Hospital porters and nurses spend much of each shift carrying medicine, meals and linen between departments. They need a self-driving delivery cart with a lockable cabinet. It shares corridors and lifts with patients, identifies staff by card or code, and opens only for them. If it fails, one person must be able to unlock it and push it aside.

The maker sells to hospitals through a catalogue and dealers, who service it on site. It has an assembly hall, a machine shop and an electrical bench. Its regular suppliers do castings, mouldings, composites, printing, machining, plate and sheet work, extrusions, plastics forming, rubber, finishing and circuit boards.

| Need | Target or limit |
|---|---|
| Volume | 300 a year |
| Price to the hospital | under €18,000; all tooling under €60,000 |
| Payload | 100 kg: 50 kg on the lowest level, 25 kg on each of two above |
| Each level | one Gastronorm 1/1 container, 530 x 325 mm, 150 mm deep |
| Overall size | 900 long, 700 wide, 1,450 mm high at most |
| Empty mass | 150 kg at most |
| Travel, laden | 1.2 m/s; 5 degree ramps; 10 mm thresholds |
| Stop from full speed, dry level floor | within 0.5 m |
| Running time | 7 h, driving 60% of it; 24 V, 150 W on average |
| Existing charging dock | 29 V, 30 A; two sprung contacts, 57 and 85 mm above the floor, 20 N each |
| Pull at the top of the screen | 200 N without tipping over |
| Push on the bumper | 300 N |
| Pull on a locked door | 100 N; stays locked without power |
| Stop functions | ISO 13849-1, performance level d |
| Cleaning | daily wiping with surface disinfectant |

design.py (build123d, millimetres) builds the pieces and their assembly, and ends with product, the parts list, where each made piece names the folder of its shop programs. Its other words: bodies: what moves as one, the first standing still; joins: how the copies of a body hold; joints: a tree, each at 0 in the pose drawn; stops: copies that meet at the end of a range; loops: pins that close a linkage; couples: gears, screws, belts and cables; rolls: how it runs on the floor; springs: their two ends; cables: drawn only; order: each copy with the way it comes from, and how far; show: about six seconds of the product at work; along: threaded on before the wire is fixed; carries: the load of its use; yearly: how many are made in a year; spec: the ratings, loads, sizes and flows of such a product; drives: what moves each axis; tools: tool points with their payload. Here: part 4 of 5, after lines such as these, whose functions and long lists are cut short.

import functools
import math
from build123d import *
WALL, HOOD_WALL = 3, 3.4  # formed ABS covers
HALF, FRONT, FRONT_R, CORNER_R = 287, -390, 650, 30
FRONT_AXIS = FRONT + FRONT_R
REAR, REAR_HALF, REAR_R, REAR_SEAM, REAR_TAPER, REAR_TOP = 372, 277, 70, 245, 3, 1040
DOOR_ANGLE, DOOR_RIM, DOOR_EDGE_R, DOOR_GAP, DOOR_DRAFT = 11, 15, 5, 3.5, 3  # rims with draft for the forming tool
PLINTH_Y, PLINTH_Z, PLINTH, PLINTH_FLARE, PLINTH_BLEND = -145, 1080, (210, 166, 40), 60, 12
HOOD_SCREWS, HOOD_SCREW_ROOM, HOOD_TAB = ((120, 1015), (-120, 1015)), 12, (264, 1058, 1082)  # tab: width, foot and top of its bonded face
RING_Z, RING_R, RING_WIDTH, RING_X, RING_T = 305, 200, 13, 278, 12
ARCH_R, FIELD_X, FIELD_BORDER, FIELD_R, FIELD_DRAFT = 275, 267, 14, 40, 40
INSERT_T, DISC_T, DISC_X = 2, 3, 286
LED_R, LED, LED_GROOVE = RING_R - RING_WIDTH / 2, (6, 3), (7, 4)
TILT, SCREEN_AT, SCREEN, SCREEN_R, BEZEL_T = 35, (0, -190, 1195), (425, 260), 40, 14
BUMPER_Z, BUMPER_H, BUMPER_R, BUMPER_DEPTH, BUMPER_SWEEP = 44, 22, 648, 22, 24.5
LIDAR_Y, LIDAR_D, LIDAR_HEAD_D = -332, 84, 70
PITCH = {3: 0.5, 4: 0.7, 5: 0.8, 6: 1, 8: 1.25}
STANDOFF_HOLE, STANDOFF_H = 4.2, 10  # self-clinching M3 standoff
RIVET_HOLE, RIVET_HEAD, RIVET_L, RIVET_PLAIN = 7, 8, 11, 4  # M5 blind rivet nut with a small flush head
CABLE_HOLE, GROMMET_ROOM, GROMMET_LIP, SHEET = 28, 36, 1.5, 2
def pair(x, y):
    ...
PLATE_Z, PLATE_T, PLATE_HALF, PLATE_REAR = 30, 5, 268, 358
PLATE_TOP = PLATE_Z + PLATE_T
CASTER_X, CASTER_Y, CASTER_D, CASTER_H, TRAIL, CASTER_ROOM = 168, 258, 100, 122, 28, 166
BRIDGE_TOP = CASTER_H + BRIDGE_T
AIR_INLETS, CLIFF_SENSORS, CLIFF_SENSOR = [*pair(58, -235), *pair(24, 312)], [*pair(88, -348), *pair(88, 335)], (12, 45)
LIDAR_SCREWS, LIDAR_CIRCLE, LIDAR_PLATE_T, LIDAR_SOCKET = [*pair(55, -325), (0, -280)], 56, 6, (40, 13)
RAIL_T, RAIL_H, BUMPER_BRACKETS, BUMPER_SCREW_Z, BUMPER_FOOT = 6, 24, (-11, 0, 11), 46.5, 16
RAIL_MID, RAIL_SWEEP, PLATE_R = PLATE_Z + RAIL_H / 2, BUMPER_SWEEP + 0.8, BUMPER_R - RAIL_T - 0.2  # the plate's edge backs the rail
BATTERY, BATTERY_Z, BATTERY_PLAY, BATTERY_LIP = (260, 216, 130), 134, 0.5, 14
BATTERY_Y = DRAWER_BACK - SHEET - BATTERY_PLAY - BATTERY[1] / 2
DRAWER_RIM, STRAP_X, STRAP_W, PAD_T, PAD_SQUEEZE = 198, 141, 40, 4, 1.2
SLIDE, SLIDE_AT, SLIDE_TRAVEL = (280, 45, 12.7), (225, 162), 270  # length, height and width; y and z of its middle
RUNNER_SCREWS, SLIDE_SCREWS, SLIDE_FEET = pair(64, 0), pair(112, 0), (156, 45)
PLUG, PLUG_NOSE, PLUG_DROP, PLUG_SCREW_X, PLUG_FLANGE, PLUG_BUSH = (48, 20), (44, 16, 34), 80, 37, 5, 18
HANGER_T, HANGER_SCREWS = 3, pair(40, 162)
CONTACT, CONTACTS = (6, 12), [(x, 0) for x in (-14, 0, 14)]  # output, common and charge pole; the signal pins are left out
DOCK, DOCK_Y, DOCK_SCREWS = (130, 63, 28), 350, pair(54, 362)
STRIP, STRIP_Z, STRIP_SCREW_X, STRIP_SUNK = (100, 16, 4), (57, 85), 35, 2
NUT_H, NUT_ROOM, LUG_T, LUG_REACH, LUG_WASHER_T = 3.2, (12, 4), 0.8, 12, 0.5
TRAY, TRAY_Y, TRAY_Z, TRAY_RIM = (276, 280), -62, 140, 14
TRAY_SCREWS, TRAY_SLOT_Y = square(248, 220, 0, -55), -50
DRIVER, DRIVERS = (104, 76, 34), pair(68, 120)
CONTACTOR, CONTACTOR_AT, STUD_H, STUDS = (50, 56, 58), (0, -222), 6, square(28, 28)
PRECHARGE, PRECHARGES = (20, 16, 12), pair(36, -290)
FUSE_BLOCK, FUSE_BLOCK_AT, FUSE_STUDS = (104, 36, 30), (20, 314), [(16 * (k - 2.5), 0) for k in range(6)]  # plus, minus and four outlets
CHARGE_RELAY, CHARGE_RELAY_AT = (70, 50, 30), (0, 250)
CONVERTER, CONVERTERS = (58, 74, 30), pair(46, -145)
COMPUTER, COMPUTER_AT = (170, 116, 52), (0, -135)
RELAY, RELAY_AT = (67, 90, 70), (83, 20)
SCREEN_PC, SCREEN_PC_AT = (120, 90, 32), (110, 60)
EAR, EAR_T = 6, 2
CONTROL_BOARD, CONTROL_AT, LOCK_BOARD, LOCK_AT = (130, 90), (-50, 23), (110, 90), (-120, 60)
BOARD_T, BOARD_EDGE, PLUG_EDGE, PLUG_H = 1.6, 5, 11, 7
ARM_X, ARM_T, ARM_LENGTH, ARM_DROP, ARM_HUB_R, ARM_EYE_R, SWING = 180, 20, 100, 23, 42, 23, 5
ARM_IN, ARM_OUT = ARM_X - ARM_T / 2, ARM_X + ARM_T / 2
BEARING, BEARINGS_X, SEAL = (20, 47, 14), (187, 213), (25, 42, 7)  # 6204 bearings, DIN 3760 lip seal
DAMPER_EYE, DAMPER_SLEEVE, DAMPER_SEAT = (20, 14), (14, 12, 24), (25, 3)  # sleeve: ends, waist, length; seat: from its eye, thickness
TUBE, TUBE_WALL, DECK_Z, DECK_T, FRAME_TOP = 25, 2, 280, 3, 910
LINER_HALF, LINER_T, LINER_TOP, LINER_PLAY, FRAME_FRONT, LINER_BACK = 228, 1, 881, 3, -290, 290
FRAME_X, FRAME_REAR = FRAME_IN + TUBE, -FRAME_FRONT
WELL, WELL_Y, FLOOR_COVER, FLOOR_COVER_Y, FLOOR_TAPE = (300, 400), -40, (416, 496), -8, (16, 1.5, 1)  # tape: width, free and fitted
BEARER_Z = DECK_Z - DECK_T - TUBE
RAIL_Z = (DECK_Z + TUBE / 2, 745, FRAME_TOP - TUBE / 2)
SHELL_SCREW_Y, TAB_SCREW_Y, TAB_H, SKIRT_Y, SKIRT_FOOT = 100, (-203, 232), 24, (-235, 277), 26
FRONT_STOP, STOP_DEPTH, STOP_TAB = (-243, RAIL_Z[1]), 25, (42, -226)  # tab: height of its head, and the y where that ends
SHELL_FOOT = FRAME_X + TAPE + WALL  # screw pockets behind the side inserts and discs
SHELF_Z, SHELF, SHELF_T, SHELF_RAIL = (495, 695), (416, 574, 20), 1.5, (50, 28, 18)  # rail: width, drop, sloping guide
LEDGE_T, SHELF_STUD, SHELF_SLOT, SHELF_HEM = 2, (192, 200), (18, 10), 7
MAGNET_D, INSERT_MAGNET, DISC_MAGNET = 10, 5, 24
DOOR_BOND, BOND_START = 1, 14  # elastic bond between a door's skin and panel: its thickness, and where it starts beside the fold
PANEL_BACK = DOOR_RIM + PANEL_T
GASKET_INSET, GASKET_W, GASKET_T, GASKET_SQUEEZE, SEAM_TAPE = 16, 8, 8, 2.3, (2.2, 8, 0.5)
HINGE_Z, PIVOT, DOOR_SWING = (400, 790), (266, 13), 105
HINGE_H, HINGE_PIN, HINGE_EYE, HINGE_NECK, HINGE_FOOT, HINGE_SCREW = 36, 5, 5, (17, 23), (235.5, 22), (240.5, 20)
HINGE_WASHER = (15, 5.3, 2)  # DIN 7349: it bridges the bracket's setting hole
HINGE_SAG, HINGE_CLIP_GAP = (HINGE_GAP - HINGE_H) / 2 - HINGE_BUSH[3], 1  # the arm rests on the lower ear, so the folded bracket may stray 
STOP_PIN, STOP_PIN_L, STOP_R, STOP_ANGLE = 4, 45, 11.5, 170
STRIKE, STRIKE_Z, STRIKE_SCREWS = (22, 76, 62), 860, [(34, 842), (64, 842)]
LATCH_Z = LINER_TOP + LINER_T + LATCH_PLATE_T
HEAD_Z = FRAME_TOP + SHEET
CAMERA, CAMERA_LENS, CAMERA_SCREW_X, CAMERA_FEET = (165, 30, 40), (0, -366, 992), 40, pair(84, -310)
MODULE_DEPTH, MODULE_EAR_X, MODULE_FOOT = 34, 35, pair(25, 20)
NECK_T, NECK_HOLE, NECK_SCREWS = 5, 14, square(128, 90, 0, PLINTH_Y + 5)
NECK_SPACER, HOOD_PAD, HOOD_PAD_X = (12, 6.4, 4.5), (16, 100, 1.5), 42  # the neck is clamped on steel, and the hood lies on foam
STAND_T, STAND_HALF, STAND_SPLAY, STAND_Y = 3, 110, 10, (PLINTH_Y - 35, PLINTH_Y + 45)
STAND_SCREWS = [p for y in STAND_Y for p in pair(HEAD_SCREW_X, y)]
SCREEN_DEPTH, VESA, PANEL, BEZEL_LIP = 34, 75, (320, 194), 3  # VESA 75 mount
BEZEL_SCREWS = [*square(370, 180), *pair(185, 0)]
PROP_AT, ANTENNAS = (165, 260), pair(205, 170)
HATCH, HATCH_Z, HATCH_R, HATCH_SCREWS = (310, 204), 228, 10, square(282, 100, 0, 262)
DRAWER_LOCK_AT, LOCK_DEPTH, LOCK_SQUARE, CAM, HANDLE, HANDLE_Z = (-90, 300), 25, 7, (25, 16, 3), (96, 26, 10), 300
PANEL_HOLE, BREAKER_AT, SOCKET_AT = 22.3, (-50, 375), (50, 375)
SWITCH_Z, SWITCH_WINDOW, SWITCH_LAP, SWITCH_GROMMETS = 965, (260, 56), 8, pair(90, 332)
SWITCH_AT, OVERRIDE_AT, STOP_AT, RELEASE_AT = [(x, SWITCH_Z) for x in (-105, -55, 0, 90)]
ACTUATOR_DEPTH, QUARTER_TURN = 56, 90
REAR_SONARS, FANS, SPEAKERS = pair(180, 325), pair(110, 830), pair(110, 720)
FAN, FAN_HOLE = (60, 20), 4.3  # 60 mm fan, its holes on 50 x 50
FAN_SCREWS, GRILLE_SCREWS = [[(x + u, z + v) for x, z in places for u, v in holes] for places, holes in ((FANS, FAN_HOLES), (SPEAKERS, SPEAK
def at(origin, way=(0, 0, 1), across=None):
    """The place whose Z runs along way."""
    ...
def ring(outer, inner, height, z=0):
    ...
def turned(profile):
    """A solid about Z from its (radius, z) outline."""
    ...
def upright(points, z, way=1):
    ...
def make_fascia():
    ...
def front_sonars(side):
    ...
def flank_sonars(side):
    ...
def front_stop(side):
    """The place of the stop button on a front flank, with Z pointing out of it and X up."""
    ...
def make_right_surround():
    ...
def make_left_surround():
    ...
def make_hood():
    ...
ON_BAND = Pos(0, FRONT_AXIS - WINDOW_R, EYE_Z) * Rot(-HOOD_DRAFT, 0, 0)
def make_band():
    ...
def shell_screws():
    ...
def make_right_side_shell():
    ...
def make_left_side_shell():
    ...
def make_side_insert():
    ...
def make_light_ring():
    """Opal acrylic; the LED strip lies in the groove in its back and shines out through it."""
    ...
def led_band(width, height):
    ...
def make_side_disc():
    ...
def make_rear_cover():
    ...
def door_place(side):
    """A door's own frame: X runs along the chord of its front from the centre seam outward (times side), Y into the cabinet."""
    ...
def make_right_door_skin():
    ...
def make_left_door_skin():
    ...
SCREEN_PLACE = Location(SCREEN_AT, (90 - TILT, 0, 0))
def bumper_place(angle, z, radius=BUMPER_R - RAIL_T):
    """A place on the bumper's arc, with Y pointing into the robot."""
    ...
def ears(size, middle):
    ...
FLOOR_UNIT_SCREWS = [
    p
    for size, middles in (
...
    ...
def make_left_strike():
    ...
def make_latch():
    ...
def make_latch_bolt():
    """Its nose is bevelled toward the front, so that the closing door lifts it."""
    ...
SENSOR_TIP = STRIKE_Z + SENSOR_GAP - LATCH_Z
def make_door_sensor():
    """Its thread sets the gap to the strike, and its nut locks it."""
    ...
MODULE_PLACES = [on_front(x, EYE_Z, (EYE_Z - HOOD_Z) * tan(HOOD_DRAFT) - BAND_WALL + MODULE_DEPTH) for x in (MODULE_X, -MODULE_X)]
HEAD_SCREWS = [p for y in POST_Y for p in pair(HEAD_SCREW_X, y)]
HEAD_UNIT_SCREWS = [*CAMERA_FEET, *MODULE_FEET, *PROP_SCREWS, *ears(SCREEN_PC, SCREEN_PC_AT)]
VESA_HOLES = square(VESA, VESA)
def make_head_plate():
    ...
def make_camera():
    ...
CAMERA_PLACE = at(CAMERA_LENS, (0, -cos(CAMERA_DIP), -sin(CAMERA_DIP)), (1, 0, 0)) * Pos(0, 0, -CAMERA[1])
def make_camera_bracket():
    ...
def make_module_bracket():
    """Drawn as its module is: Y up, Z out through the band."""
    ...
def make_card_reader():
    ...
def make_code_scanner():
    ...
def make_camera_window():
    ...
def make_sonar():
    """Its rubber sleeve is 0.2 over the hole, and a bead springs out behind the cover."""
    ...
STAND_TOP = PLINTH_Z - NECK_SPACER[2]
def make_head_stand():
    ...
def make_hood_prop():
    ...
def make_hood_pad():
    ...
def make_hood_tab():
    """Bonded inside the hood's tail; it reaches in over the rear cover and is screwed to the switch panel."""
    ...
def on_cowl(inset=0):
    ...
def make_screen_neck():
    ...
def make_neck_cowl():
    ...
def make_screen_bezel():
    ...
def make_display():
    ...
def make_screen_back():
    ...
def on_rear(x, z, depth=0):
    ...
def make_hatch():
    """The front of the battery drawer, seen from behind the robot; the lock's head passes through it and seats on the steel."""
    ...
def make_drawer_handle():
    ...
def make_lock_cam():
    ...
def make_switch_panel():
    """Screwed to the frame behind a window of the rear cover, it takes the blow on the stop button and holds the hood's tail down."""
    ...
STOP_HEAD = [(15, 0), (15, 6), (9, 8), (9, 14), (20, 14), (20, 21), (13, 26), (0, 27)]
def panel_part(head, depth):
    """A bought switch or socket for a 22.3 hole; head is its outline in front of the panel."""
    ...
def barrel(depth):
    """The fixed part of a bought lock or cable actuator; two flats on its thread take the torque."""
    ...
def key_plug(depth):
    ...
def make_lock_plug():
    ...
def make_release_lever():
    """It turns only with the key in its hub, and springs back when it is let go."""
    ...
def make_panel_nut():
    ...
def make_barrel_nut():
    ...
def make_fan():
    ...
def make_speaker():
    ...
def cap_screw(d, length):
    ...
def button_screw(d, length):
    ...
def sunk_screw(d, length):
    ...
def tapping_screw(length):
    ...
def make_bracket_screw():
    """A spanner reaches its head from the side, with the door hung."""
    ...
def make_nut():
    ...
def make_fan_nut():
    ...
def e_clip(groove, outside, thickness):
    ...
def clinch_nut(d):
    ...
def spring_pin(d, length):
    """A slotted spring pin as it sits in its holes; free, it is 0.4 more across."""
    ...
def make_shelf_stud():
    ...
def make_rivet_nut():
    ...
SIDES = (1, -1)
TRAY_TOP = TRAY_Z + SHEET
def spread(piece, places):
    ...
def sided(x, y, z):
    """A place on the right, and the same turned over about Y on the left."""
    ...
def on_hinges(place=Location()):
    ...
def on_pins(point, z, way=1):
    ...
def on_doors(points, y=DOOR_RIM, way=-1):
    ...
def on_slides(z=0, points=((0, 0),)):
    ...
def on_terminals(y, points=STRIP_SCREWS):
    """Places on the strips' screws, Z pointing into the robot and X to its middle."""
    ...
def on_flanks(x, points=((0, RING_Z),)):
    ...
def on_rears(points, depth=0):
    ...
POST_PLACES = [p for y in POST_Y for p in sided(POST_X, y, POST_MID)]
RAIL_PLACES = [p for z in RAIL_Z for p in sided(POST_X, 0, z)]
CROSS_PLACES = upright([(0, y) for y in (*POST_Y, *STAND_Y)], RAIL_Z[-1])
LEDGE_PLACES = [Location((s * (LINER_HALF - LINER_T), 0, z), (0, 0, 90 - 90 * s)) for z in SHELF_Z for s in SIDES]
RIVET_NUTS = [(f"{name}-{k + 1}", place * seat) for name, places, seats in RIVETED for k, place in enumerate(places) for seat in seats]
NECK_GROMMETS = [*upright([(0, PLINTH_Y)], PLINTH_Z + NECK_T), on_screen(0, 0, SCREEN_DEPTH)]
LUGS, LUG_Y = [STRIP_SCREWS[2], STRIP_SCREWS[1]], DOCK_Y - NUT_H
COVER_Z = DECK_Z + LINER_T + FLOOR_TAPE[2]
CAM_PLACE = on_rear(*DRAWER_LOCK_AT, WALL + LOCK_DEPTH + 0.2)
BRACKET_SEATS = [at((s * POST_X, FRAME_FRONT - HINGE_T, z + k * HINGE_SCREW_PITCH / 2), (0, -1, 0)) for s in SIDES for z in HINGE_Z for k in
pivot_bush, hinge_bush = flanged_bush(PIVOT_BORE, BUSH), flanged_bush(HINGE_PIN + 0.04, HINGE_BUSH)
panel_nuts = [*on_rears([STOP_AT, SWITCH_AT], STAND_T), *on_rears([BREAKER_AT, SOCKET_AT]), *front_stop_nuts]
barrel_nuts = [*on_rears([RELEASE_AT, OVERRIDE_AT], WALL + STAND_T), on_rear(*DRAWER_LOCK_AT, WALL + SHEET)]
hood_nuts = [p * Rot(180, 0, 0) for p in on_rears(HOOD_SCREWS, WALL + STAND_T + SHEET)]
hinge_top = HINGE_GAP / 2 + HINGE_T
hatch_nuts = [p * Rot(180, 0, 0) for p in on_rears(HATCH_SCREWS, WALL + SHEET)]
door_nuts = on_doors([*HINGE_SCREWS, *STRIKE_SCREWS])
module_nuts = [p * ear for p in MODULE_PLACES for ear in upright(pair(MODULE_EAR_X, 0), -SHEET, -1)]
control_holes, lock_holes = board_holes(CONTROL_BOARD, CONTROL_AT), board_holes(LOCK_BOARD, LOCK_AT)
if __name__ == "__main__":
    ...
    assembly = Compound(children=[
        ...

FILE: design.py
        *spread(make_damper_sleeve(), on_flanks(DAMPER_X, (DAMPER_FOOT, DAMPER_HEAD))),  # Damper sleeve
        *spread(cap_screw(8, 40), on_flanks(ARM_OUT + DAMPER_SLEEVE[2], (DAMPER_FOOT, DAMPER_HEAD))),  # Damper screw
        *spread(make_damper_lug(), [at((s * ARM_OUT, *DAMPER_HEAD), (s, 0, 0), (0, s, 0)) for s in SIDES]),  # Damper lug
        *spread(unit(DRIVER, 8, 3), upright(DRIVERS, PLATE_TOP)),  # Motor driver
        Pos(*CONTACTOR_AT, PLATE_TOP) * make_contactor(),  # Contactor-1
        *spread(unit(PRECHARGE, sides=()), upright(PRECHARGES, PLATE_TOP)),  # Precharge resistor
        Pos(*CONVERTERS[1], PLATE_TOP) * unit(CONVERTER, 5, 2),  # Converter 12 V-1
        Pos(*CONVERTERS[0], PLATE_TOP) * unit(CONVERTER, 5, 2),  # Converter 5 V-1
        Pos(*CHARGE_RELAY_AT, PLATE_TOP) * unit(CHARGE_RELAY, 6, 3, SIDES),  # Charge relay-1
        Pos(*FUSE_BLOCK_AT, DECK_Z) * make_fuse_block(),  # Fuse block-1
        *spread(button_screw(4, 6), upright(ears(FUSE_BLOCK, FUSE_BLOCK_AT), DECK_Z + EAR_T)),  # Deck screw
        *spread(button_screw(4, 8), [*upright(FLOOR_UNIT_SCREWS, PLATE_TOP + EAR_T), *upright(TRAY_UNIT_SCREWS, TRAY_TOP + EAR_T)]),  # Unit screw
        Pos(0, 0, TRAY_Z) * make_electronics_tray(),  # Electronics tray-1
        *spread(button_screw(6, 10), upright(TRAY_SCREWS, TRAY_TOP)),  # Tray screw
        *spread(clinch_nut(4), [*upright(TRAY_UNIT_SCREWS, TRAY_Z, -1), *upright(HEAD_UNIT_SCREWS, FRAME_TOP, -1), *door_nuts, *module_nuts, *hatch_nuts]),  # M4 clinch nut
        *spread(clinch_nut(5), [*upright(STRAP_SCREWS, DRAWER_RIM - SHEET, -1), *upright(SKIRT_RAIL_SCREWS, PLATE_TOP + SHEET), *hood_nuts]),  # M5 clinch nut
        *spread(clinch_nut(6), upright(NECK_SCREWS, STAND_TOP - STAND_T, -1)),  # M6 clinch nut
        Pos(*COMPUTER_AT, TRAY_TOP) * unit(COMPUTER, 14, 5),  # Navigation computer-1
        Pos(*RELAY_AT, TRAY_TOP) * unit(RELAY, 0, 3, SIDES),  # Safety relay-1
        *spread(ring(STANDOFF_HOLE, 3, STANDOFF_H), [*upright(control_holes, TRAY_Z), *upright(lock_holes, FRAME_TOP)]),  # Standoff
        Pos(*CONTROL_AT, TRAY_Z + STANDOFF_H) * make_control_board(),  # Control board-1
        Pos(*LOCK_AT, FRAME_TOP + STANDOFF_H) * make_lock_board(),  # Lock board-1
        *spread(button_screw(3, 6), [*upright(control_holes, TRAY_Z + STANDOFF_H + BOARD_T), *upright(lock_holes, FRAME_TOP + STANDOFF_H + BOARD_T)]),  # Board screw
        *spread(make_slide_bracket(), [Location((0, SLIDE_AT[0], 0), (0, 0, 90 - 90 * s)) for s in SIDES]),  # Slide bracket
        *spread(button_screw(5, 8), upright(SLIDE_FOOT_SCREWS, BRIDGE_TOP + SHEET)),  # Slide foot screw
        *spread(make_slide_rail(), on_slides()),  # Slide rail
        *spread(button_screw(4, 6), on_slides(SLIDE[2] + SHEET, SLIDE_SCREWS)),  # Slide screw
        *spread(make_slide_runner(), on_slides()),  # Slide runner
        *spread(sunk_screw(3, 8), RUNNER_SEATS),  # Runner screw
        make_battery_tray(),  # Battery tray-1
        Pos(0, BATTERY_Y, BATTERY_Z) * make_battery(),  # Battery-1
        Pos(0, BATTERY_Y, DRAWER_RIM) * make_battery_strap(),  # Battery strap-1
        Pos(0, BATTERY_Y, STRAP_Z) * make_battery_pad(),  # Strap pad-1
        *spread(button_screw(5, 8), upright(STRAP_SCREWS, DRAWER_RIM + SHEET)),  # Battery screw
        make_plug_hanger(),  # Plug hanger-1
        *spread(button_screw(5, 10), upright(HANGER_SCREWS, CASTER_H - HANGER_T, -1)),  # Hanger screw
        PLUG_PLACE * make_battery_plug(),  # Battery plug-1
        *spread(make_plug_contact(), [PLUG_PLACE * Pos(x, y, PLUG_NOSE[2]) for x, y in CONTACTS]),  # Plug contact
        *spread(make_plug_bush(), [PLUG_PLACE * p for p in upright(pair(PLUG_SCREW_X, 0), 0, -1)]),  # Plug bush
        *spread(button_screw(4, 10), [PLUG_PLACE * p for p in upright(pair(PLUG_SCREW_X, 0), -PLUG_FLANGE - 2, -1)]),  # Plug screw
        on_rear(0, 0, REAR - DOCK_Y) * make_charging_block(),  # Charging block-1
        *spread(make_charging_strip(), on_rears([(0, z) for z in STRIP_Z], REAR - DOCK_Y - DOCK[2] + STRIP_SUNK)),  # Charging strip
        *spread(sunk_screw(4, 40), on_rears(STRIP_SCREWS, REAR - DOCK_Y - DOCK[2] + STRIP_SUNK - STRIP[2])),  # Strip screw
        *spread(make_nut(), [*on_terminals(DOCK_Y + DOCK[2] - STRIP_SUNK), *on_terminals(DOCK_Y), *on_terminals(LUG_Y - LUG_T - LUG_WASHER_T, LUGS)]),  # Terminal nut
        *spread(make_ring_lug(), on_terminals(LUG_Y, LUGS)),  # Ring lug
        *spread(ring(9, 4.3, LUG_WASHER_T), on_terminals(LUG_Y - LUG_T, LUGS)),  # Terminal washer
        *spread(button_screw(6, 20), upright(DOCK_SCREWS, PLATE_Z, -1)),  # Block screw
        Pos(0, LIDAR_Y, CASTER_H) * make_lidar_plate(),  # Lidar plate-1
        Pos(0, LIDAR_Y, LIDAR_Z) * make_lidar(),  # Lidar-1
        Pos(0, LIDAR_Y, LIDAR_Z) * make_lidar_window(),  # Lidar window-1
        *spread(sunk_screw(4, 12), upright([(x, y + LIDAR_Y) for x, y in LIDAR_FEET], CASTER_H, -1)),  # Lidar screw
        *spread(button_screw(6, 16), upright(LIDAR_SCREWS, LIDAR_Z)),  # Lidar plate screw
        Pos(0, FRONT_AXIS, RAIL_MID) * make_bumper_rail(),  # Bumper rail-1
        Pos(0, FRONT_AXIS, BUMPER_Z) * make_bumper(),  # Bumper-1
        bumper_place(BUMPER_SWEEP, BUMPER_Z, BUMPER_R) * make_bumper_cap(),  # Right bumper cap-1
        bumper_place(-BUMPER_SWEEP, BUMPER_Z, BUMPER_R) * make_left_bumper_cap(),  # Left bumper cap-1
        *spread(make_bumper_bracket(), [bumper_place(a, PLATE_TOP) for a in BUMPER_BRACKETS]),  # Bumper bracket
        *spread(button_screw(4, 8), [bumper_place(a, BUMPER_SCREW_Z) * at((0, SHEET + 0.1, 0), (0, 1, 0)) for a in BUMPER_BRACKETS]),  # Rail screw
        *spread(button_screw(5, 8), upright(BUMPER_FEET, PLATE_TOP + SHEET)),  # Bumper screw
        Pos(0, 0, DECK_Z) * make_deck(),  # Deck-1
        *spread(grommet(DECK_T), [*upright(GROMMETS, DECK_Z), Pos(0, PLINTH_Y, STAND_TOP), *upright(SWITCH_GROMMETS, HEAD_Z + STAND_T)]),  # Grommet
        *spread(grommet(NECK_T), NECK_GROMMETS),  # Neck grommet
        *spread(make_bearer(), upright(pair(ARM_X, 0), BEARER_Z + TUBE / 2)),  # Bearer
        *spread(cap_screw(8, 16), upright(COLUMNS, BEARER_Z + TUBE_WALL)),  # Bearer screw
        *spread(make_frame_post(), POST_PLACES),  # Frame post
        *spread(make_side_rail(), RAIL_PLACES),  # Side rail
        *spread(make_cross_rail(), CROSS_PLACES),  # Cross rail
        *spread(make_rivet_nut(), [place for _, place in RIVET_NUTS]),  # Rivet nut
        Pos(0, 0, DECK_Z) * make_liner_floor(),  # Liner floor-1
        make_right_liner(),  # Right liner-1
        make_left_liner(),  # Left liner-1
        Pos(0, 0, LINER_TOP) * make_liner_roof(),  # Liner roof-1
        Pos(0, 0, LATCH_Z) * make_latch_plate(),  # Latch plate-1
        make_cabinet_face(),  # Cabinet face-1
        make_mouth_trim(),  # Mouth trim-1
        *spread(make_liner_shim(), [Pos(s * (LINER_HALF + LINER_PLAY / 2), y, z) for z in SHELF_Z for s in SIDES for y in POST_Y]),  # Liner shim
        Pos(0, 0, COVER_Z - FLOOR_TAPE[1]) * make_floor_tape(),  # Floor tape-1
        Pos(0, 0, COVER_Z) * make_floor_cover(),  # Floor cover-1
        *spread(button_screw(4, 8), upright(COVER_SCREWS, COVER_Z + SHEET)),  # Cover screw
        *spread(make_shelf_rail(), LEDGE_PLACES),  # Shelf rail
        *spread(make_shelf_stud(), [p * LEDGE_STUD for p in LEDGE_PLACES]),  # Shelf stud
        *spread(button_screw(5, 16), [at((s * (LINER_HALF - LINER_T - LEDGE_T), y, z), (-s, 0, 0)) for z in SHELF_Z for s in SIDES for y in POST_Y]),  # Shelf screw
        *spread(make_shelf(), [Pos(0, 0, z - SHELF_RAIL[1] + LEDGE_T) for z in SHELF_Z]),  # Shelf
        *spread(make_latch(), upright(BOLTS, LATCH_Z)),  # Latch
        *spread(make_latch_bolt(), upright(BOLTS, LATCH_Z)),  # Latch bolt
        *spread(button_screw(4, 6), upright(LATCH_HOLES, LATCH_Z + 2)),  # Latch screw
        *spread(make_door_sensor(), upright(DOOR_SENSORS, LATCH_Z)),  # Door sensor
        *spread(make_hinge_bracket(), [Location((0, 0, z), (0, 90 - 90 * s, 0)) for s in SIDES for z in HINGE_Z]),  # Hinge bracket
        *spread(ring(*HINGE_WASHER), BRACKET_SEATS),  # Bracket washer
        *spread(make_bracket_screw(), [p * Pos(0, 0, HINGE_WASHER[2]) for p in BRACKET_SEATS]),  # Bracket screw
        *spread(make_hinge_arm(), on_hinges()),  # Hinge arm
        *spread(hinge_bush, [p for pin in on_pins(PIVOT, -HINGE_SAG) for p in (pin * at((0, 0, k * HINGE_H / 2), (0, 0, k)) for k in SIDES)]),  # Hinge bush
        *spread(make_hinge_pin(), on_pins(PIVOT, hinge_top)),  # Hinge pin
        *spread(e_clip(4, 9, 0.7), [p * Rot(0, 0, 90) for p in on_pins(PIVOT, -hinge_top - HINGE_CLIP_GAP - 0.73)]),  # Hinge clip

        *spread(spring_pin(STOP_PIN, STOP_PIN_L), on_pins(STOP_AT_HINGE, 0)),  # Stop pin
        door_place(1) * make_right_door_panel(),  # Right door panel-1
        door_place(-1) * make_left_door_panel(),  # Left door panel-1
        *spread(button_screw(4, 10), on_doors(HINGE_SCREWS, HINGE_FOOT[1], 1)),  # Door screw
        door_place(1) * make_right_strike(),  # Right strike-1
        door_place(-1) * make_left_strike(),  # Left strike-1
        *spread(button_screw(4, 8), on_doors(STRIKE_SCREWS, PANEL_BACK + SHEET, 1)),  # Strike screw
        *spread(make_door_gasket(), [door_place(1) * Pos(0, PANEL_BACK, 0), door_place(-1) * Location((0, PANEL_BACK + GASKET_T, 0), (0, 0, 180))]),  # Door gasket
        make_seam_tape(),  # Seam tape-1
        *spread(make_rim_bond(), [door_place(1) * Pos(0, DOOR_RIM - DOOR_BOND, 0), door_place(-1) * Location((0, DOOR_RIM, 0), (0, 0, 180))]),  # Rim bond
        *spread(make_edge_bond(), sided(0, 0, sum(EDGE_Z) / 2)),  # Edge bond
        door_place(1) * make_right_door_skin(),  # Right door skin-1
        door_place(-1) * make_left_door_skin(),  # Left door skin-1
        Pos(0, 0, FRAME_TOP) * make_head_plate(),  # Head plate-1
        *spread(button_screw(5, 12), upright(HEAD_SCREWS[:2], HEAD_Z)),  # Head screw
        *spread(button_screw(5, 16), upright([*STAND_SCREWS, *HEAD_SCREWS[2:]], HEAD_Z + STAND_T)),  # Stand screw
        *spread(button_screw(4, 8), upright(HEAD_UNIT_SCREWS, HEAD_Z + SHEET)),  # Head unit screw
        Pos(*SCREEN_PC_AT, HEAD_Z) * unit(SCREEN_PC, 9, 4),  # Screen computer-1
        *spread(turned([(0, 0), (24, 0), (24, 10), (19, 15), (0, 15)]), upright(ANTENNAS, HEAD_Z)),  # Antenna
        make_camera_bracket(),  # Camera bracket-1
        CAMERA_PLACE * make_camera(),  # Depth camera-1
        *spread(button_screw(4, 8), [CAMERA_PLACE * p for p in upright(pair(CAMERA_SCREW_X, 0), -SHEET, -1)]),  # Camera screw
        *spread(make_module_bracket(), MODULE_PLACES),  # Module bracket
        MODULE_PLACES[0] * make_code_scanner(),  # Code scanner-1
        MODULE_PLACES[1] * make_card_reader(),  # Card reader-1
        *spread(button_screw(4, 8), [p * ear for p in MODULE_PLACES for ear in upright(pair(MODULE_EAR_X, 0), EAR_T)]),  # Module screw
        make_head_stand(),  # Head stand-1
        *spread(make_hood_pad(), upright(pair(HOOD_PAD_X, PLINTH_Y + 5), STAND_TOP)),  # Hood pad
        *spread(make_hood_prop(), upright(pair(PROP_AT[0], 0), 0)),  # Hood prop
        make_fascia(),  # Fascia-1
        *spread(make_skirt_bracket(), SKIRT_PLACES),  # Skirt bracket
        *spread(button_screw(6, 10), [*upright(SKIRT_SCREWS[:2], CASTER_H + SHEET), *upright(SKIRT_SCREWS[2:], BRIDGE_TOP + SHEET)]),  # Skirt screw
        make_right_surround(),  # Right surround-1
        make_left_surround(),  # Left surround-1
        make_sill_strap(),  # Sill strap-1
        *spread(make_sonar(), [*[p for s in SIDES for p in (*front_sonars(s), *flank_sonars(s))], *on_rears(REAR_SONARS)]),  # Ultrasonic head
        *spread(make_front_tab(), sided(0, 0, RAIL_Z[0])),  # Front tab
        *spread(make_stop_tab(), sided(0, 0, RAIL_Z[1])),  # Stop tab
        *spread(panel_part(STOP_HEAD, STOP_DEPTH), [front_stop(s) for s in SIDES]),  # Front stop button
        *spread(make_rear_tab(), [p for z in RAIL_Z[:2] for p in sided(0, 0, z)]),  # Rear tab
        *spread(button_screw(5, 12), on_flanks(FRAME_X + SHEET, [(y, z) for y in TAB_SCREW_Y for z in RAIL_Z[:2]])),  # Tab screw
        make_right_side_shell(),  # Right side shell-1
        make_left_side_shell(),  # Left side shell-1
        *spread(button_screw(5, 12), on_flanks(SHELL_FOOT, shell_screws())),  # Shell screw
        *spread(make_skirt_rail(), SKIRT_RAIL_PLACES),  # Skirt rail
        *spread(button_screw(5, 10), upright(SKIRT_RAIL_SCREWS, PLATE_Z, -1)),  # Skirt rail screw
        *spread(make_side_insert(), [Pos(FIELD_X, 0, 0), Pos(-FIELD_X - INSERT_T, 0, 0)]),  # Side insert
        *spread(make_light_ring(), on_flanks(RING_X)),  # Light ring
        *spread(led_band(*LED), on_flanks(RING_X)),  # LED strip
        *spread(make_side_disc(), on_flanks(DISC_X)),  # Side disc
        *spread(ring(MAGNET_D, 0, INSERT_MAGNET), on_flanks(FIELD_X - INSERT_MAGNET, shell_screws()[2:])),  # Insert magnet
        *spread(ring(MAGNET_D, 0, DISC_MAGNET), on_flanks(DISC_X - DISC_MAGNET, shell_screws()[:2])),  # Disc magnet
        make_rear_cover(),  # Rear cover-1
        on_rear(0, HATCH_Z) * make_hatch(),  # Hatch-1
        *spread(button_screw(4, 8), on_rears(HATCH_SCREWS)),  # Hatch screw
        on_rear(0, HANDLE_Z) * make_drawer_handle(),  # Drawer handle-1
        *spread(button_screw(4, 12), [p * Rot(180, 0, 0) for p in on_rears(HANDLE_SCREWS, WALL + SHEET)]),  # Handle screw
        on_rear(*DRAWER_LOCK_AT, WALL) * barrel(LOCK_DEPTH - 0.8),  # Drawer lock-1
        on_rear(*DRAWER_LOCK_AT, WALL) * make_lock_plug(),  # Lock plug-1
        CAM_PLACE * make_lock_cam(),  # Lock cam-1
        CAM_PLACE * at((0, 0, -CAM[2]), (0, 0, -1)) * ring(9, 4.3, 0.8),  # Cam washer-1
        CAM_PLACE * at((0, 0, -CAM[2] - 0.8), (0, 0, -1)) * button_screw(4, 8),  # Cam screw-1
        make_switch_panel(),  # Switch panel-1
        on_rear(*RELEASE_AT, WALL) * barrel(ACTUATOR_DEPTH),  # Release case-1
        on_rear(*RELEASE_AT, WALL) * make_release_lever(),  # Release lever-1
        on_rear(*OVERRIDE_AT, WALL) * barrel(ACTUATOR_DEPTH),  # Override case-1
        on_rear(*OVERRIDE_AT, WALL) * key_plug(ACTUATOR_DEPTH),  # Override plug-1
        on_rear(*STOP_AT, WALL) * panel_part(STOP_HEAD, 46),  # Stop button-1
        on_rear(*SWITCH_AT, WALL) * panel_part([(13, 0), (12, 2), (9, 2), (9, 1), (0, 1)], 36),  # Main switch-1
        on_rear(*BREAKER_AT) * panel_part([(14, 0), (14, 4), (6, 4), (6, 12), (0, 12)], 40),  # Breaker-1
        on_rear(*SOCKET_AT) * panel_part([(15, 0), (15, 4), (9, 4), (9, -10), (0, -10)], 30),  # Charging socket-1
        *spread(make_panel_nut(), panel_nuts),  # Panel nut
        *spread(make_barrel_nut(), barrel_nuts),  # Barrel nut
        *spread(make_fan(), on_rears(FANS, WALL)),  # Fan
        *spread(button_screw(4, 30), on_rears(FAN_SCREWS)),  # Fan screw
        *spread(make_fan_nut(), [p * Rot(180, 0, 0) for p in on_rears(FAN_SCREWS, WALL + FAN[1])]),  # Fan nut
        *spread(make_speaker(), on_rears(SPEAKERS, WALL)),  # Speaker
        *spread(tapping_screw(9.5), on_rears(GRILLE_SCREWS)),  # Grille screw
        make_hood(),  # Hood-1
        make_hood_tab(),  # Hood tab-1
        *spread(button_screw(5, 8), on_rears(HOOD_SCREWS, WALL)),  # Hood screw
        make_band(),  # Sensor band-1
        ON_BAND * Pos(0, FRONT_R, 0) * make_camera_window(),  # Camera window-1
        make_screen_neck(),  # Screen neck-1
        *spread(ring(*NECK_SPACER), upright(NECK_SCREWS, STAND_TOP)),  # Neck spacer
        *spread(button_screw(6, 20), upright(NECK_SCREWS, PLINTH_Z + NECK_T)),  # Neck screw
        SCREEN_PLACE * make_screen_bezel(),  # Screen bezel-1
        SCREEN_PLACE * make_display(),  # Touch display-1
        SCREEN_PLACE * Rot(0, 180, 0) * make_screen_back(),  # Screen back-1
        *spread(tapping_screw(9.5), [SCREEN_PLACE * p for p in upright(BEZEL_SCREWS, -BEZEL_T - WALL, -1)]),  # Bezel screw
        *spread(button_screw(4, 14), [SCREEN_PLACE * p for p in upright(VESA_HOLES, -SCREEN_DEPTH - NECK_T, -1)]),  # VESA screw
        make_neck_cowl(),  # Neck cowl-1
        *spread(button_screw(4, 8), on_cowl()),  # Cowl screw
    ])


# ================================================================ product

WHITE, BLACK, POWDER = "#e4e2dc plastic", "#26272a plastic", "#2b2c2e paint"
STEEL, STAINLESS, ALLOY, SHEET_ALLOY, ACETAL = "mild steel S235", "stainless steel 304", "aluminium 6061-T6", "aluminium 5052-H32", "acetal (POM)"
UP, DOWN, RIGHT, LEFT, AHEAD, BEHIND = [0, 0, 1], [0, 0, -1], [1, 0, 0], [-1, 0, 0], [0, -1, 0], [0, 1, 0]
SIDE_NAMES = ("right", "left")
CASTER_NAMES = ("front right", "front left", "rear left", "rear right")

MADE = {
    ("ABS", WHITE): [
        "Fascia", "Right surround", "Left surround", "Hood", "Right side shell", "Left side shell",
        "Rear cover", "Right door skin", "Left door skin", "Hatch", "Neck cowl",
    ],
    ("ABS", BLACK): ["Sensor band"],
    ("ABS", "#3a3c40 plastic"): ["Screen bezel", "Screen back"],
    ("ABS", "#77797b plastic"): ["Side insert"],
    ("acrylic", "#8f9bff plastic"): ["Light ring"],
    ("acrylic", "#1c1d3a plastic"): ["Side disc"],
    ("acrylic", "#08080a plastic"): ["Camera window"],
    (STEEL, POWDER): [
        "Base plate", "Caster bridge", "Deck", "Bearer", "Frame post", "Side rail", "Cross rail", "Plug hanger",
        "Head plate", "Head stand", "Screen neck", "Battery tray", "Battery strap", "Bumper bracket", "Switch panel", "Damper lug", "Skirt rail",
    ],
    (STEEL, "zinc steel"): [
        "Skirt bracket", "Front tab", "Stop tab", "Rear tab", "Camera bracket", "Module bracket", "Hood prop", "Caster pad", "Slide bracket", "Lock cam", "Hood tab",
        "Sill strap",
    ],
    ("free-cutting steel 11SMnPb30", "zinc steel"): ["Base post", "Tray post", "Column"],
    ("steel C45", "blackened steel"): ["Axle", "Pivot pin", "Pivot sleeve", "Inner spacer"],
    (STAINLESS, "stainless steel"): [
        "Liner floor", "Right liner", "Left liner", "Liner roof", "Latch plate", "Cabinet face",
        "Shelf rail", "Shelf", "Hinge bracket", "Hinge pin", "Right strike", "Left strike", "Floor cover",
    ],
    (ALLOY, "aluminium"): ["Swing arm", "Clevis", "Bearing housing", "Outer spacer", "Hair guard", "Lidar plate"],
    ("aluminium 6063-T6", "aluminium"): ["Hinge arm"],
    (SHEET_ALLOY, "aluminium"): ["Electronics tray", "Right door panel", "Left door panel"],
    (SHEET_ALLOY, "#26272a paint"): ["Bumper rail"],
    (ACETAL, BLACK): ["Charging block"],
    ("copper", "nickel"): ["Charging strip"],
    ("foam", "#9a9c9e rubber"): ["Door gasket"],  # semi-closed-cell EPDM, 3 kPa: 8 N at the latch, which also springs the door ajar
    ("FR4", "green"): ["Control board", "Lock board"],
}
# Machine screws in metal get medium thread locker; the clinch parts in stainless sheet are the hardened kind.
STANDARD = {
    "ISO7380 M3x6": ["Board screw"],
    "ISO7380 M4x6": ["Latch screw", "Deck screw", "Slide screw"],
    "ISO7380 M4x8": [
        "Unit screw", "Camera screw", "Strike screw", "Head unit screw", "Module screw",
        "Rail screw", "Cowl screw", "Hatch screw", "Cover screw", "Cam screw",
    ],
    "ISO7380 M4x10": ["Door screw", "Plug screw"],
    "ISO7380 M4x12": ["Handle screw"],
    "ISO7380 M4x14": ["VESA screw"],
    "ISO7380 M4x30": ["Fan screw"],
    "ISO7380 M5x8": ["Battery screw", "Bumper screw", "Slide foot screw", "Hood screw"],
    "ISO7380 M5x10": ["Hanger screw", "Skirt rail screw"],
    "ISO7380 M5x12": ["Head screw", "Tab screw", "Shell screw"],
    "ISO7380 M5x16": ["Stand screw", "Shelf screw"],
    "ISO7380 M6x10": ["Tray screw", "Skirt screw"],
    "ISO7380 M6x16": ["Post screw", "Clevis screw", "Lidar plate screw"],
    "ISO7380 M6x20": ["Block screw", "Neck screw"],
    "ISO7380 M8x12": ["Caster screw"],
    "ISO4762 M4x16": ["Motor screw", "Clamp screw"],
    "ISO4762 M5x35": ["Housing screw"],
    "ISO4762 M6x12": ["Wheel screw"],
    "ISO4762 M8x16": ["Bearer screw"],
    "ISO4762 M8x20": ["Column screw"],
    "ISO4762 M8x30": ["Pad screw", "Roof screw"],
    "ISO4762 M8x40": ["Damper screw"],
    "ISO4017 M5x16": ["Bracket screw"],
    f"ISO4026 M5x{SET_SCREW_L}": ["Set screw"],
    "ISO10642 M3x8": ["Runner screw"],
    "ISO10642 M4x12": ["Lidar screw"],
    "ISO10642 M6x16": ["Bridge screw"],
    "ISO7089 M4": ["Cam washer"],
    "DIN137 M4": ["Terminal washer"],
    "TAPPING 2.9x9.5": ["Bezel screw", "Grille screw"],
    "ISO4032 M4": ["Terminal nut"],
    "ISO10511 M4": ["Fan nut"],
    "CLINCH M4": ["M4 clinch nut"],
    "CLINCH M5": ["M5 clinch nut"],
    "CLINCH M6": ["M6 clinch nut"],
    "STANDOFF M3x10": ["Standoff"],
    "DIN6799 12": ["Pivot clip"],
    "DIN6799 4": ["Hinge clip"],
    "STUD M4x6": ["Shelf stud"],
    f"MAGNET {MAGNET_D}x{INSERT_MAGNET}": ["Insert magnet"],
    f"MAGNET {MAGNET_D}x{DISC_MAGNET}": ["Disc magnet"],
    "BEARING 6204": ["Bearing inner ring", "Bearing outer ring"],
}
CASTER = "swivel plate caster 100 mm, 110 kg, sealed ball races, non-marking tread"
WHEEL = "drive wheel 170 x 45, 150 kg, polyurethane on an aluminium rim"
GEARBOX = "planetary gearbox 60 mm, two stages, 20:1, 30 N m, keyed hollow output 14"
MOTOR = "brushless servo motor 24 V 250 W 3000 rpm, 60 mm flange, with Hall sensors, 1.3 N m brake with release lever and 1024 line sin/cos safety encoder with two outlets"
DAMPER = "coil-over damper, 125 between bushed eyes 8 x 24, stroke 28, 20 N s/mm both ways with blow-off at 300 N; spring 4 N/mm, 87 free, 69 fitted"
LATCH = "solenoid latch 12 V 24 W pulsed, locked without power, with polymer bolt guide, bolt switch and cable release"
LIDAR = "scanning lidar 12 V 8 W, 0.1 to 20 m, Ethernet, with two safety outputs for its protective field and inputs that switch the field's length"
BLIND_MATE = "blind-mate battery plug 60 A with guide nose, three poles and signal pins"
DRAWER_SLIDE = "telescopic ball slide 45 x 12.7 x 280, full extension, 45 kg a pair, with end stops and hold-out detent"
CAM_LOCK = "quarter-turn key lock 22 mm, double-D body, with detents"
BRAKE_RELEASE = "quarter-turn twin cable actuator 22 mm, double-D body, with key-locking T lever, spring return and a 24 V interlock contact"
DOOR_OVERRIDE = "key-operated twin cable actuator 22 mm, double-D body, with detents"
EDGE = "safety switch edge 22 x 22, two channels, with end caps"


def bought(name, finish, material, grams, threads=()):
    return {"bought": name, "finish": finish, "material": material, "grams": grams, **({"threads": list(threads)} if threads else {})}


def thread(d, start, end, points=((0, 0),), male=False, pitch=None):
    return [{"male": male, "d": d, "pitch": pitch or PITCH[d], "from": [x, y, start], "to": [x, y, end]} for x, y in points]


PANEL_THREAD = thread(22, 0, -16, male=True, pitch=1)
pieces = {
    name: {"folder": name.lower().replace(" ", "_"), "material": material, "finish": finish}
    for (material, finish), names in MADE.items()
    for name in names
}
pieces |= {name: {"bought": size} for size, names in STANDARD.items() for name in names}
pieces |= {
    "Caster plate": bought(CASTER, "zinc steel", "steel", 290),
    "Caster fork": bought(CASTER, "zinc steel", "steel", 290),
    "Caster wheel": bought(CASTER, "#55575a rubber", "polyurethane", 220),
    "Wheel rim": bought(WHEEL, "aluminium", "aluminium", 560),
    "Wheel tread": bought(WHEEL, "#303133 rubber", "polyurethane", 320),
    "Gearbox": bought(
        GEARBOX, "blackened steel", "steel", 750,
        [*thread(5, ARM_IN, ARM_IN - 12, FLANGE_HOLES), *thread(4, MOTOR_FACE, MOTOR_FACE + 14, FLANGE_HOLES)],
    ),
    "Gearbox input": bought(GEARBOX, "steel", "steel", 150, [{
        "male": False, "d": 4, "pitch": PITCH[4],
        "from": list((CLAMP_PLACE * Pos(0, 0, -5.5)).position),
        "to": list((CLAMP_PLACE * Pos(0, 0, -19)).position),
    }]),
    "Gearbox output": bought(GEARBOX, "steel", "steel", 200),
    "Motor stator": bought(MOTOR, "black paint", "aluminium", 750),
    "Motor rotor": bought(MOTOR, "steel", "steel", 350),
    "Motor brake": bought(MOTOR, "steel", "steel", 380),
    "Brake lever": bought(MOTOR, "zinc steel", "steel", 10),
    "Motor encoder": bought(MOTOR, BLACK, "PA6", 60),
    "Damper case": bought(DAMPER, "black paint", "aluminium", 85),
    "Damper rod": bought(DAMPER, "chrome", "steel", 70),
    "Damper spring": bought(DAMPER, "#c0281e paint", "spring steel", 25),
    "Damper sleeve": bought(DAMPER, "zinc steel", "steel", 14),
    "Lip seal": bought("shaft seal DIN 3760 25 x 42 x 7", "black rubber", "rubber NBR", 12),
    "Lock nut": bought("lock nut KM4 M20x1, self-locking", "steel", "steel", 19, thread(20, NUT_X, NUT_X + 6, pitch=1)),
    "Key": bought("parallel key DIN 6885 A 5x5x22", "steel", "steel", 4),
    "Pivot bush": bought("flanged sintered bronze bush 16 x 20 x 18", "bronze", "sintered bronze", 17),
    "Wave spring": bought("wave spring for a 47 bore, 0.5 thick, 4 waves, 2.8 free, 145 N at 1", "steel", "spring steel", 1.7) | {"flexible": True},
    "Clevis dowel": bought("slotted spring pin ISO 8752 6 x 16", "blackened steel", "spring steel", 2.2),
    "Liner shim": bought("slotted shim pack 18 x 20 x 3 for M5, in leaves of 0.5", "stainless steel", "stainless steel", 7),
    "Slide rail": bought(DRAWER_SLIDE, "zinc steel", "steel", 260, thread(4, SLIDE[2], SLIDE[2] - 5.5, SLIDE_SCREWS)),
    "Slide runner": bought(DRAWER_SLIDE, "zinc steel", "steel", 110, thread(3, 0, RUNNER_WEB, RUNNER_SCREWS)),
    "Drawer handle": bought("bow handle, 96 centres, M4 inserts", BLACK, "PA6", 15, thread(4, 0, 10, pair(HANDLE[0] / 2, 0))),
    "Drawer lock": bought(CAM_LOCK, "chrome", "brass", 55, PANEL_THREAD),
    "Lock plug": bought(CAM_LOCK, "chrome", "brass", 30, thread(4, -LOCK_DEPTH - CAM[2], 10 - LOCK_DEPTH - CAM[2])),
    "Release case": bought(BRAKE_RELEASE, "zinc steel", "steel", 95, PANEL_THREAD),
    "Release lever": bought(BRAKE_RELEASE, "#e2b400 paint", "aluminium", 55),
    "Override case": bought(DOOR_OVERRIDE, "chrome", "brass", 100, PANEL_THREAD),
    "Override plug": bought(DOOR_OVERRIDE, "chrome", "brass", 55),
    "Strap pad": bought("self-adhesive EPDM foam tape 40 x 4", "#55575a rubber", "foam", 5),
    "Floor tape": bought("self-adhesive closed-cell EPDM foam tape 16 x 1.5", "#55575a rubber", "foam", 7),
    "Hood pad": bought("self-adhesive closed-cell EPDM foam tape 16 x 1.5", "#55575a rubber", "foam", 0.4),
    "Mouth trim": bought("silicone U edge trim 4.7 x 3.6 for 1.2 sheet", "#55575a rubber", "silicone", 29),
    "Neck spacer": bought("steel spacer sleeve 12 x 6.4 x 4.5", "zinc steel", "steel", 2.9),
    "Bracket washer": bought("thick washer DIN 7349 M5, 15 x 5.3 x 2, 200 HV", "stainless steel", "stainless steel", 2.4),
    "Plug bush": bought("flanged rubber bush 18 x 5, 40 Shore A, with a steel sleeve for M4", "black rubber", "rubber NBR", 3),
    "Strip screw": bought("brass countersunk screw M4 x 40, nickel plated", "nickel", "brass", 4.6, thread(4, -2.5, -40, male=True)),
    "Ring lug": bought("angled ring lug M4 for 6 mm2, tinned", "nickel", "copper", 2),
    "Hinge bush": bought("flanged polymer bush 5 x 6 x 6", BLACK, ACETAL, 0.2),
    "Buffer": bought("rubber buffer 20 x 14 with M6 stud", "black rubber", "rubber NR", 10, thread(6, 0, -6, male=True)),
    "Rivet nut": bought("blind rivet nut M5 x 11, small flush head", "zinc steel", "steel", 1.6, thread(5, -RIVET_PLAIN, -RIVET_L)),
    "Stop pin": bought("slotted spring pin ISO 8752 4 x 45", "stainless steel", "stainless steel", 2.7),
    "Seam tape": bought("self-adhesive silicone wiper lip 8 x 2.2, 40 Shore A", "#55575a rubber", "silicone", 6),
    "Rim bond": bought("elastic polyurethane adhesive, 60 Shore A, 3 ml", "#e4e2dc rubber", "polyurethane", 4),
    "Edge bond": bought("elastic polyurethane adhesive, 60 Shore A, 2.5 ml", "#e4e2dc rubber", "polyurethane", 3),
    "Neck grommet": bought("open cable grommet 28 x 22 for 5 mm sheet", "black rubber", "rubber EPDM", 4),
    "Grommet": bought("open cable grommet 28 x 22 for 3 mm sheet", "black rubber", "rubber EPDM", 3),
    "Motor driver": bought(
        "servo driver 24 V 15 A, 30 A peak, CAN, with two-channel safe torque off, quick-stop input and separate logic supply",
        "black paint", "aluminium", 340,
    ),
    "Contactor": bought("two-pole DC contactor 24 V coil 3 W, 80 A, with mirror contact", "#c9cbcd plastic", "PA6", 300),
    "Precharge resistor": bought("aluminium-housed resistor 100 ohm 10 W with leads", "aluminium", "aluminium", 12),
    "Fuse block": bought("fuse block 32 V 80 A with six studs, negative bus and blade fuses of 20, 20, 15 and 3 A", BLACK, "PA6", 135),
    "Charge relay": bought(
        "voltage-sensing charge relay 24 V 40 A, its coil fed from the dock's side, with ideal diode, 40 A fuse and inhibit input",
        "black paint", "aluminium", 190,
    ),
    "Cliff sensor": bought(
        "optical floor sensor M12x1 with lock nut, 24 V 0.5 W, 10 to 80 mm", "nickel",
        "brass", 30, thread(CLIFF_SENSOR[0], 0, -PLATE_T, male=True, pitch=1),
    ),
    "Converter 12 V": bought("DC converter 24 V to 12 V 15 A, its outputs fused at 10 and 5 A", "aluminium", "aluminium", 280),
    "Converter 5 V": bought("fused DC converter 24 V to 5 V 5 A", "aluminium", "aluminium", 240),
    "Navigation computer": bought("fanless navigation computer 12 V 30 W", "#3a3c40 paint", "aluminium", 1300),
    "Safety relay": bought(
        "configurable two-channel safety relay 24 V 5 W, PL d, with speed and direction monitor for two encoders and contactor feedback",
        "#e2b400 plastic", "PA6", 380,
    ),
    "Screen computer": bought("fanless screen computer 12 V 10 W with Wi-Fi, lift radio and amplifier", "#3a3c40 paint", "aluminium", 420),
    "Antenna": bought("adhesive puck antenna 48 x 15", BLACK, "ABS", 45),
    "Battery": bought(
        "LiFePO4 battery pack 24 V 50 Ah, 60 A, with protection board, thermistor and a fused one-way charge input that wakes it",
        "#2456a6 paint", "steel", 13500,
    ),
    "Battery plug": bought(BLIND_MATE, BLACK, "PBT-GF30", 55),
    "Plug contact": bought(BLIND_MATE, "nickel", "brass", 2.8),
    "Lidar": bought(LIDAR, BLACK, "aluminium", 520, thread(4, 0, 8, LIDAR_FEET)),
    "Lidar window": bought(LIDAR, "#a3141a plastic", "PC", 25),
    "Bumper": bought(EDGE, "black rubber", "rubber EPDM", 230),
    "Right bumper cap": bought(EDGE, "black rubber", "rubber EPDM", 20),
    "Left bumper cap": bought(EDGE, "black rubber", "rubber EPDM", 20),
    "Latch": bought(LATCH, "zinc steel", "steel", 130),
    "Latch bolt": bought(LATCH, "stainless steel", "steel", 30),
    "Door sensor": bought(
        "inductive proximity switch M8x1 with lock nut, 12 V, 4 mm range", "stainless steel",
        "steel", 18, thread(8, 0, SENSOR_TIP, male=True, pitch=1),
    ),
    "Depth camera": bought("USB depth camera 5 V 2.5 W", BLACK, "ABS", 300, thread(4, 0, 8, pair(CAMERA_SCREW_X, 0))),
    "Code scanner": bought("USB code scanner module 5 V 1 W", "#b9bbbe plastic", "ABS", 70),
    "Card reader": bought("USB card and fingerprint reader module 5 V 1 W", "#141416 plastic", "ABS", 70),
    "Touch display": bought(
        "13.3 inch touch display 12 V 9 W, VESA 75", "#a9bdd0 plastic", "glass", 1100,
        thread(4, WALL - SCREEN_DEPTH, WALL - SCREEN_DEPTH + 8, VESA_HOLES),
    ),
    "Ultrasonic head": bought("ultrasonic sensor head 15 mm in a rubber sleeve, 5 V, RS485", "#d2d0ca rubber", "rubber EPDM", 10),
    "LED strip": bought("blue LED strip 12 V 6 W, 1210 long, self-adhesive", "#2a3cff plastic", "silicone", 25),
    "Stop button": bought("emergency stop button 22 mm, twist release, two contacts", "#c0281e plastic", "PA6", 55, PANEL_THREAD),
    "Front stop button": bought("flat emergency stop button 22 mm, 25 deep, twist release, two contacts", "#c0281e plastic", "PA6", 40, PANEL_THREAD),
    "Main switch": bought("latching main switch 22 mm, 24 V 5 A", "stainless steel", "steel", 35, PANEL_THREAD),
    "Breaker": bought("push-to-reset circuit breaker 22 mm, 50 A", BLACK, "PA6", 50, PANEL_THREAD),
    "Charging socket": bought("touch-proof charging socket 22 mm, 30 A", "nickel", "brass", 45, PANEL_THREAD),
    "Panel nut": bought("panel nut M22x1", BLACK, "PA6", 3, thread(22, -WALL, -WALL - 6, pitch=1)),
    "Barrel nut": bought("hexagon panel nut M22x1, 27 across flats", "nickel", "brass", 10, thread(22, 0, -5, pitch=1)),
    "Fan": bought("fan 60 x 20, 12 V 1.5 W", BLACK, "PBT-GF30", 45),
    "Speaker": bought("boxed speaker 4 ohm 10 W", BLACK, "ABS", 90),
}
pieces["Axle"]["threads"] = thread(20, NUT_X - 2, BEARINGS_X[0], male=True, pitch=1)


def n(name, first=1, last=None):
    """The copies of a piece from first to last."""
    return [f"{name}-{k}" for k in range(first, (last or first) + 1)]


def share(name, k, each=1):
    """The k-th lot of copies, counted from 0."""
    return n(name, k * each + 1, (k + 1) * each)


def lots(k, *names):
    return [copy for name in names for copy in (share(*((name[0], k, name[1]) if isinstance(name, tuple) else (name, k))))]


def put(copies, way=None, travel=60):
    return {"put": copies, **({"from": [round(v, 4) for v in way], "travel": travel} if way is not None else {})}


def group(name, steps, way, travel=60):
    return [{"group": name, "steps": steps}, put([f"@{name}"], way, travel)]


def with_nuts(copy, nuts, pressed_from, way, travel=60):
    """A bracket gets its clinch nuts on the press before it goes in."""
    return group(f"{copy} with nuts", [put([copy]), put(nuts, pressed_from, 8)], way, travel)


def joined(how, one, others):
    return [[one, other, how] for other in others]


def paired(how, ones, others):
    return [[a, b, how] for a, b in zip(ones, others)]


def way_of(place):
    return list(place.z_axis.direction)


TRAY_NUTS, HEAD_NUTS, DOOR_NUTS, MODULE_NUTS, HATCH_NUTS = (n("M4 clinch nut", *span) for span in ((1, 4), (5, 16), (17, 28), (29, 32), (33, 36)))
STRAP_NUTS, SKIRT_NUTS, HOOD_NUTS = (n("M5 clinch nut", *span) for span in ((1, 2), (3, 6), (7, 8)))
NECK_NUTS = n("M6 clinch nut", 1, 4)
bodies = {
    "frame": [],
    "drawer": [
        *lots(0, "Battery tray", "Battery", "Battery strap", "Strap pad", ("Battery screw", 2), ("Slide runner", 2), ("Runner screw", 4)),
        *lots(0, "Hatch", ("Hatch screw", 4), "Drawer handle", ("Handle screw", 2), "Drawer lock"), "Barrel nut-3", *STRAP_NUTS, *HATCH_NUTS,
    ],
    "drawer cam": lots(0, "Lock plug", "Lock cam", "Cam washer", "Cam screw"),
    "release lever": n("Release lever"),
    "override plug": n("Override plug"),
}


def quarter_turn(name, on, moves, place, holds_by):
    return {
        "name": name, "type": "hinge", "on": on, "moves": moves, "at": [place[0], REAR, place[1]],
        "axis": BEHIND, "range": [0, QUARTER_TURN], "holds_by": holds_by,
    }


joints = [
    quarter_turn("brake release", "frame", "release lever", RELEASE_AT, "hand"),
    quarter_turn("door override", "frame", "override plug", OVERRIDE_AT, lots(0, "Override case", "Override plug")),
    {
        "name": "battery drawer", "type": "slide", "on": "frame", "moves": "drawer", "at": [0, *SLIDE_AT], "axis": BEHIND,
        "range": [0, SLIDE_TRAVEL], "after": {"drawer lock": QUARTER_TURN}, "holds_by": lots(0, "Slide rail", "Slide runner"),
    },
    quarter_turn("drawer lock", "drawer", "drawer cam", DRAWER_LOCK_AT, lots(0, "Drawer lock", "Lock plug")),
]
joins, stops, loops, springs, couples, drives = [], [], [], [], [], []
drive_steps, hinge_steps, door_steps, surround_steps, flank_steps = [], [], [], [], []
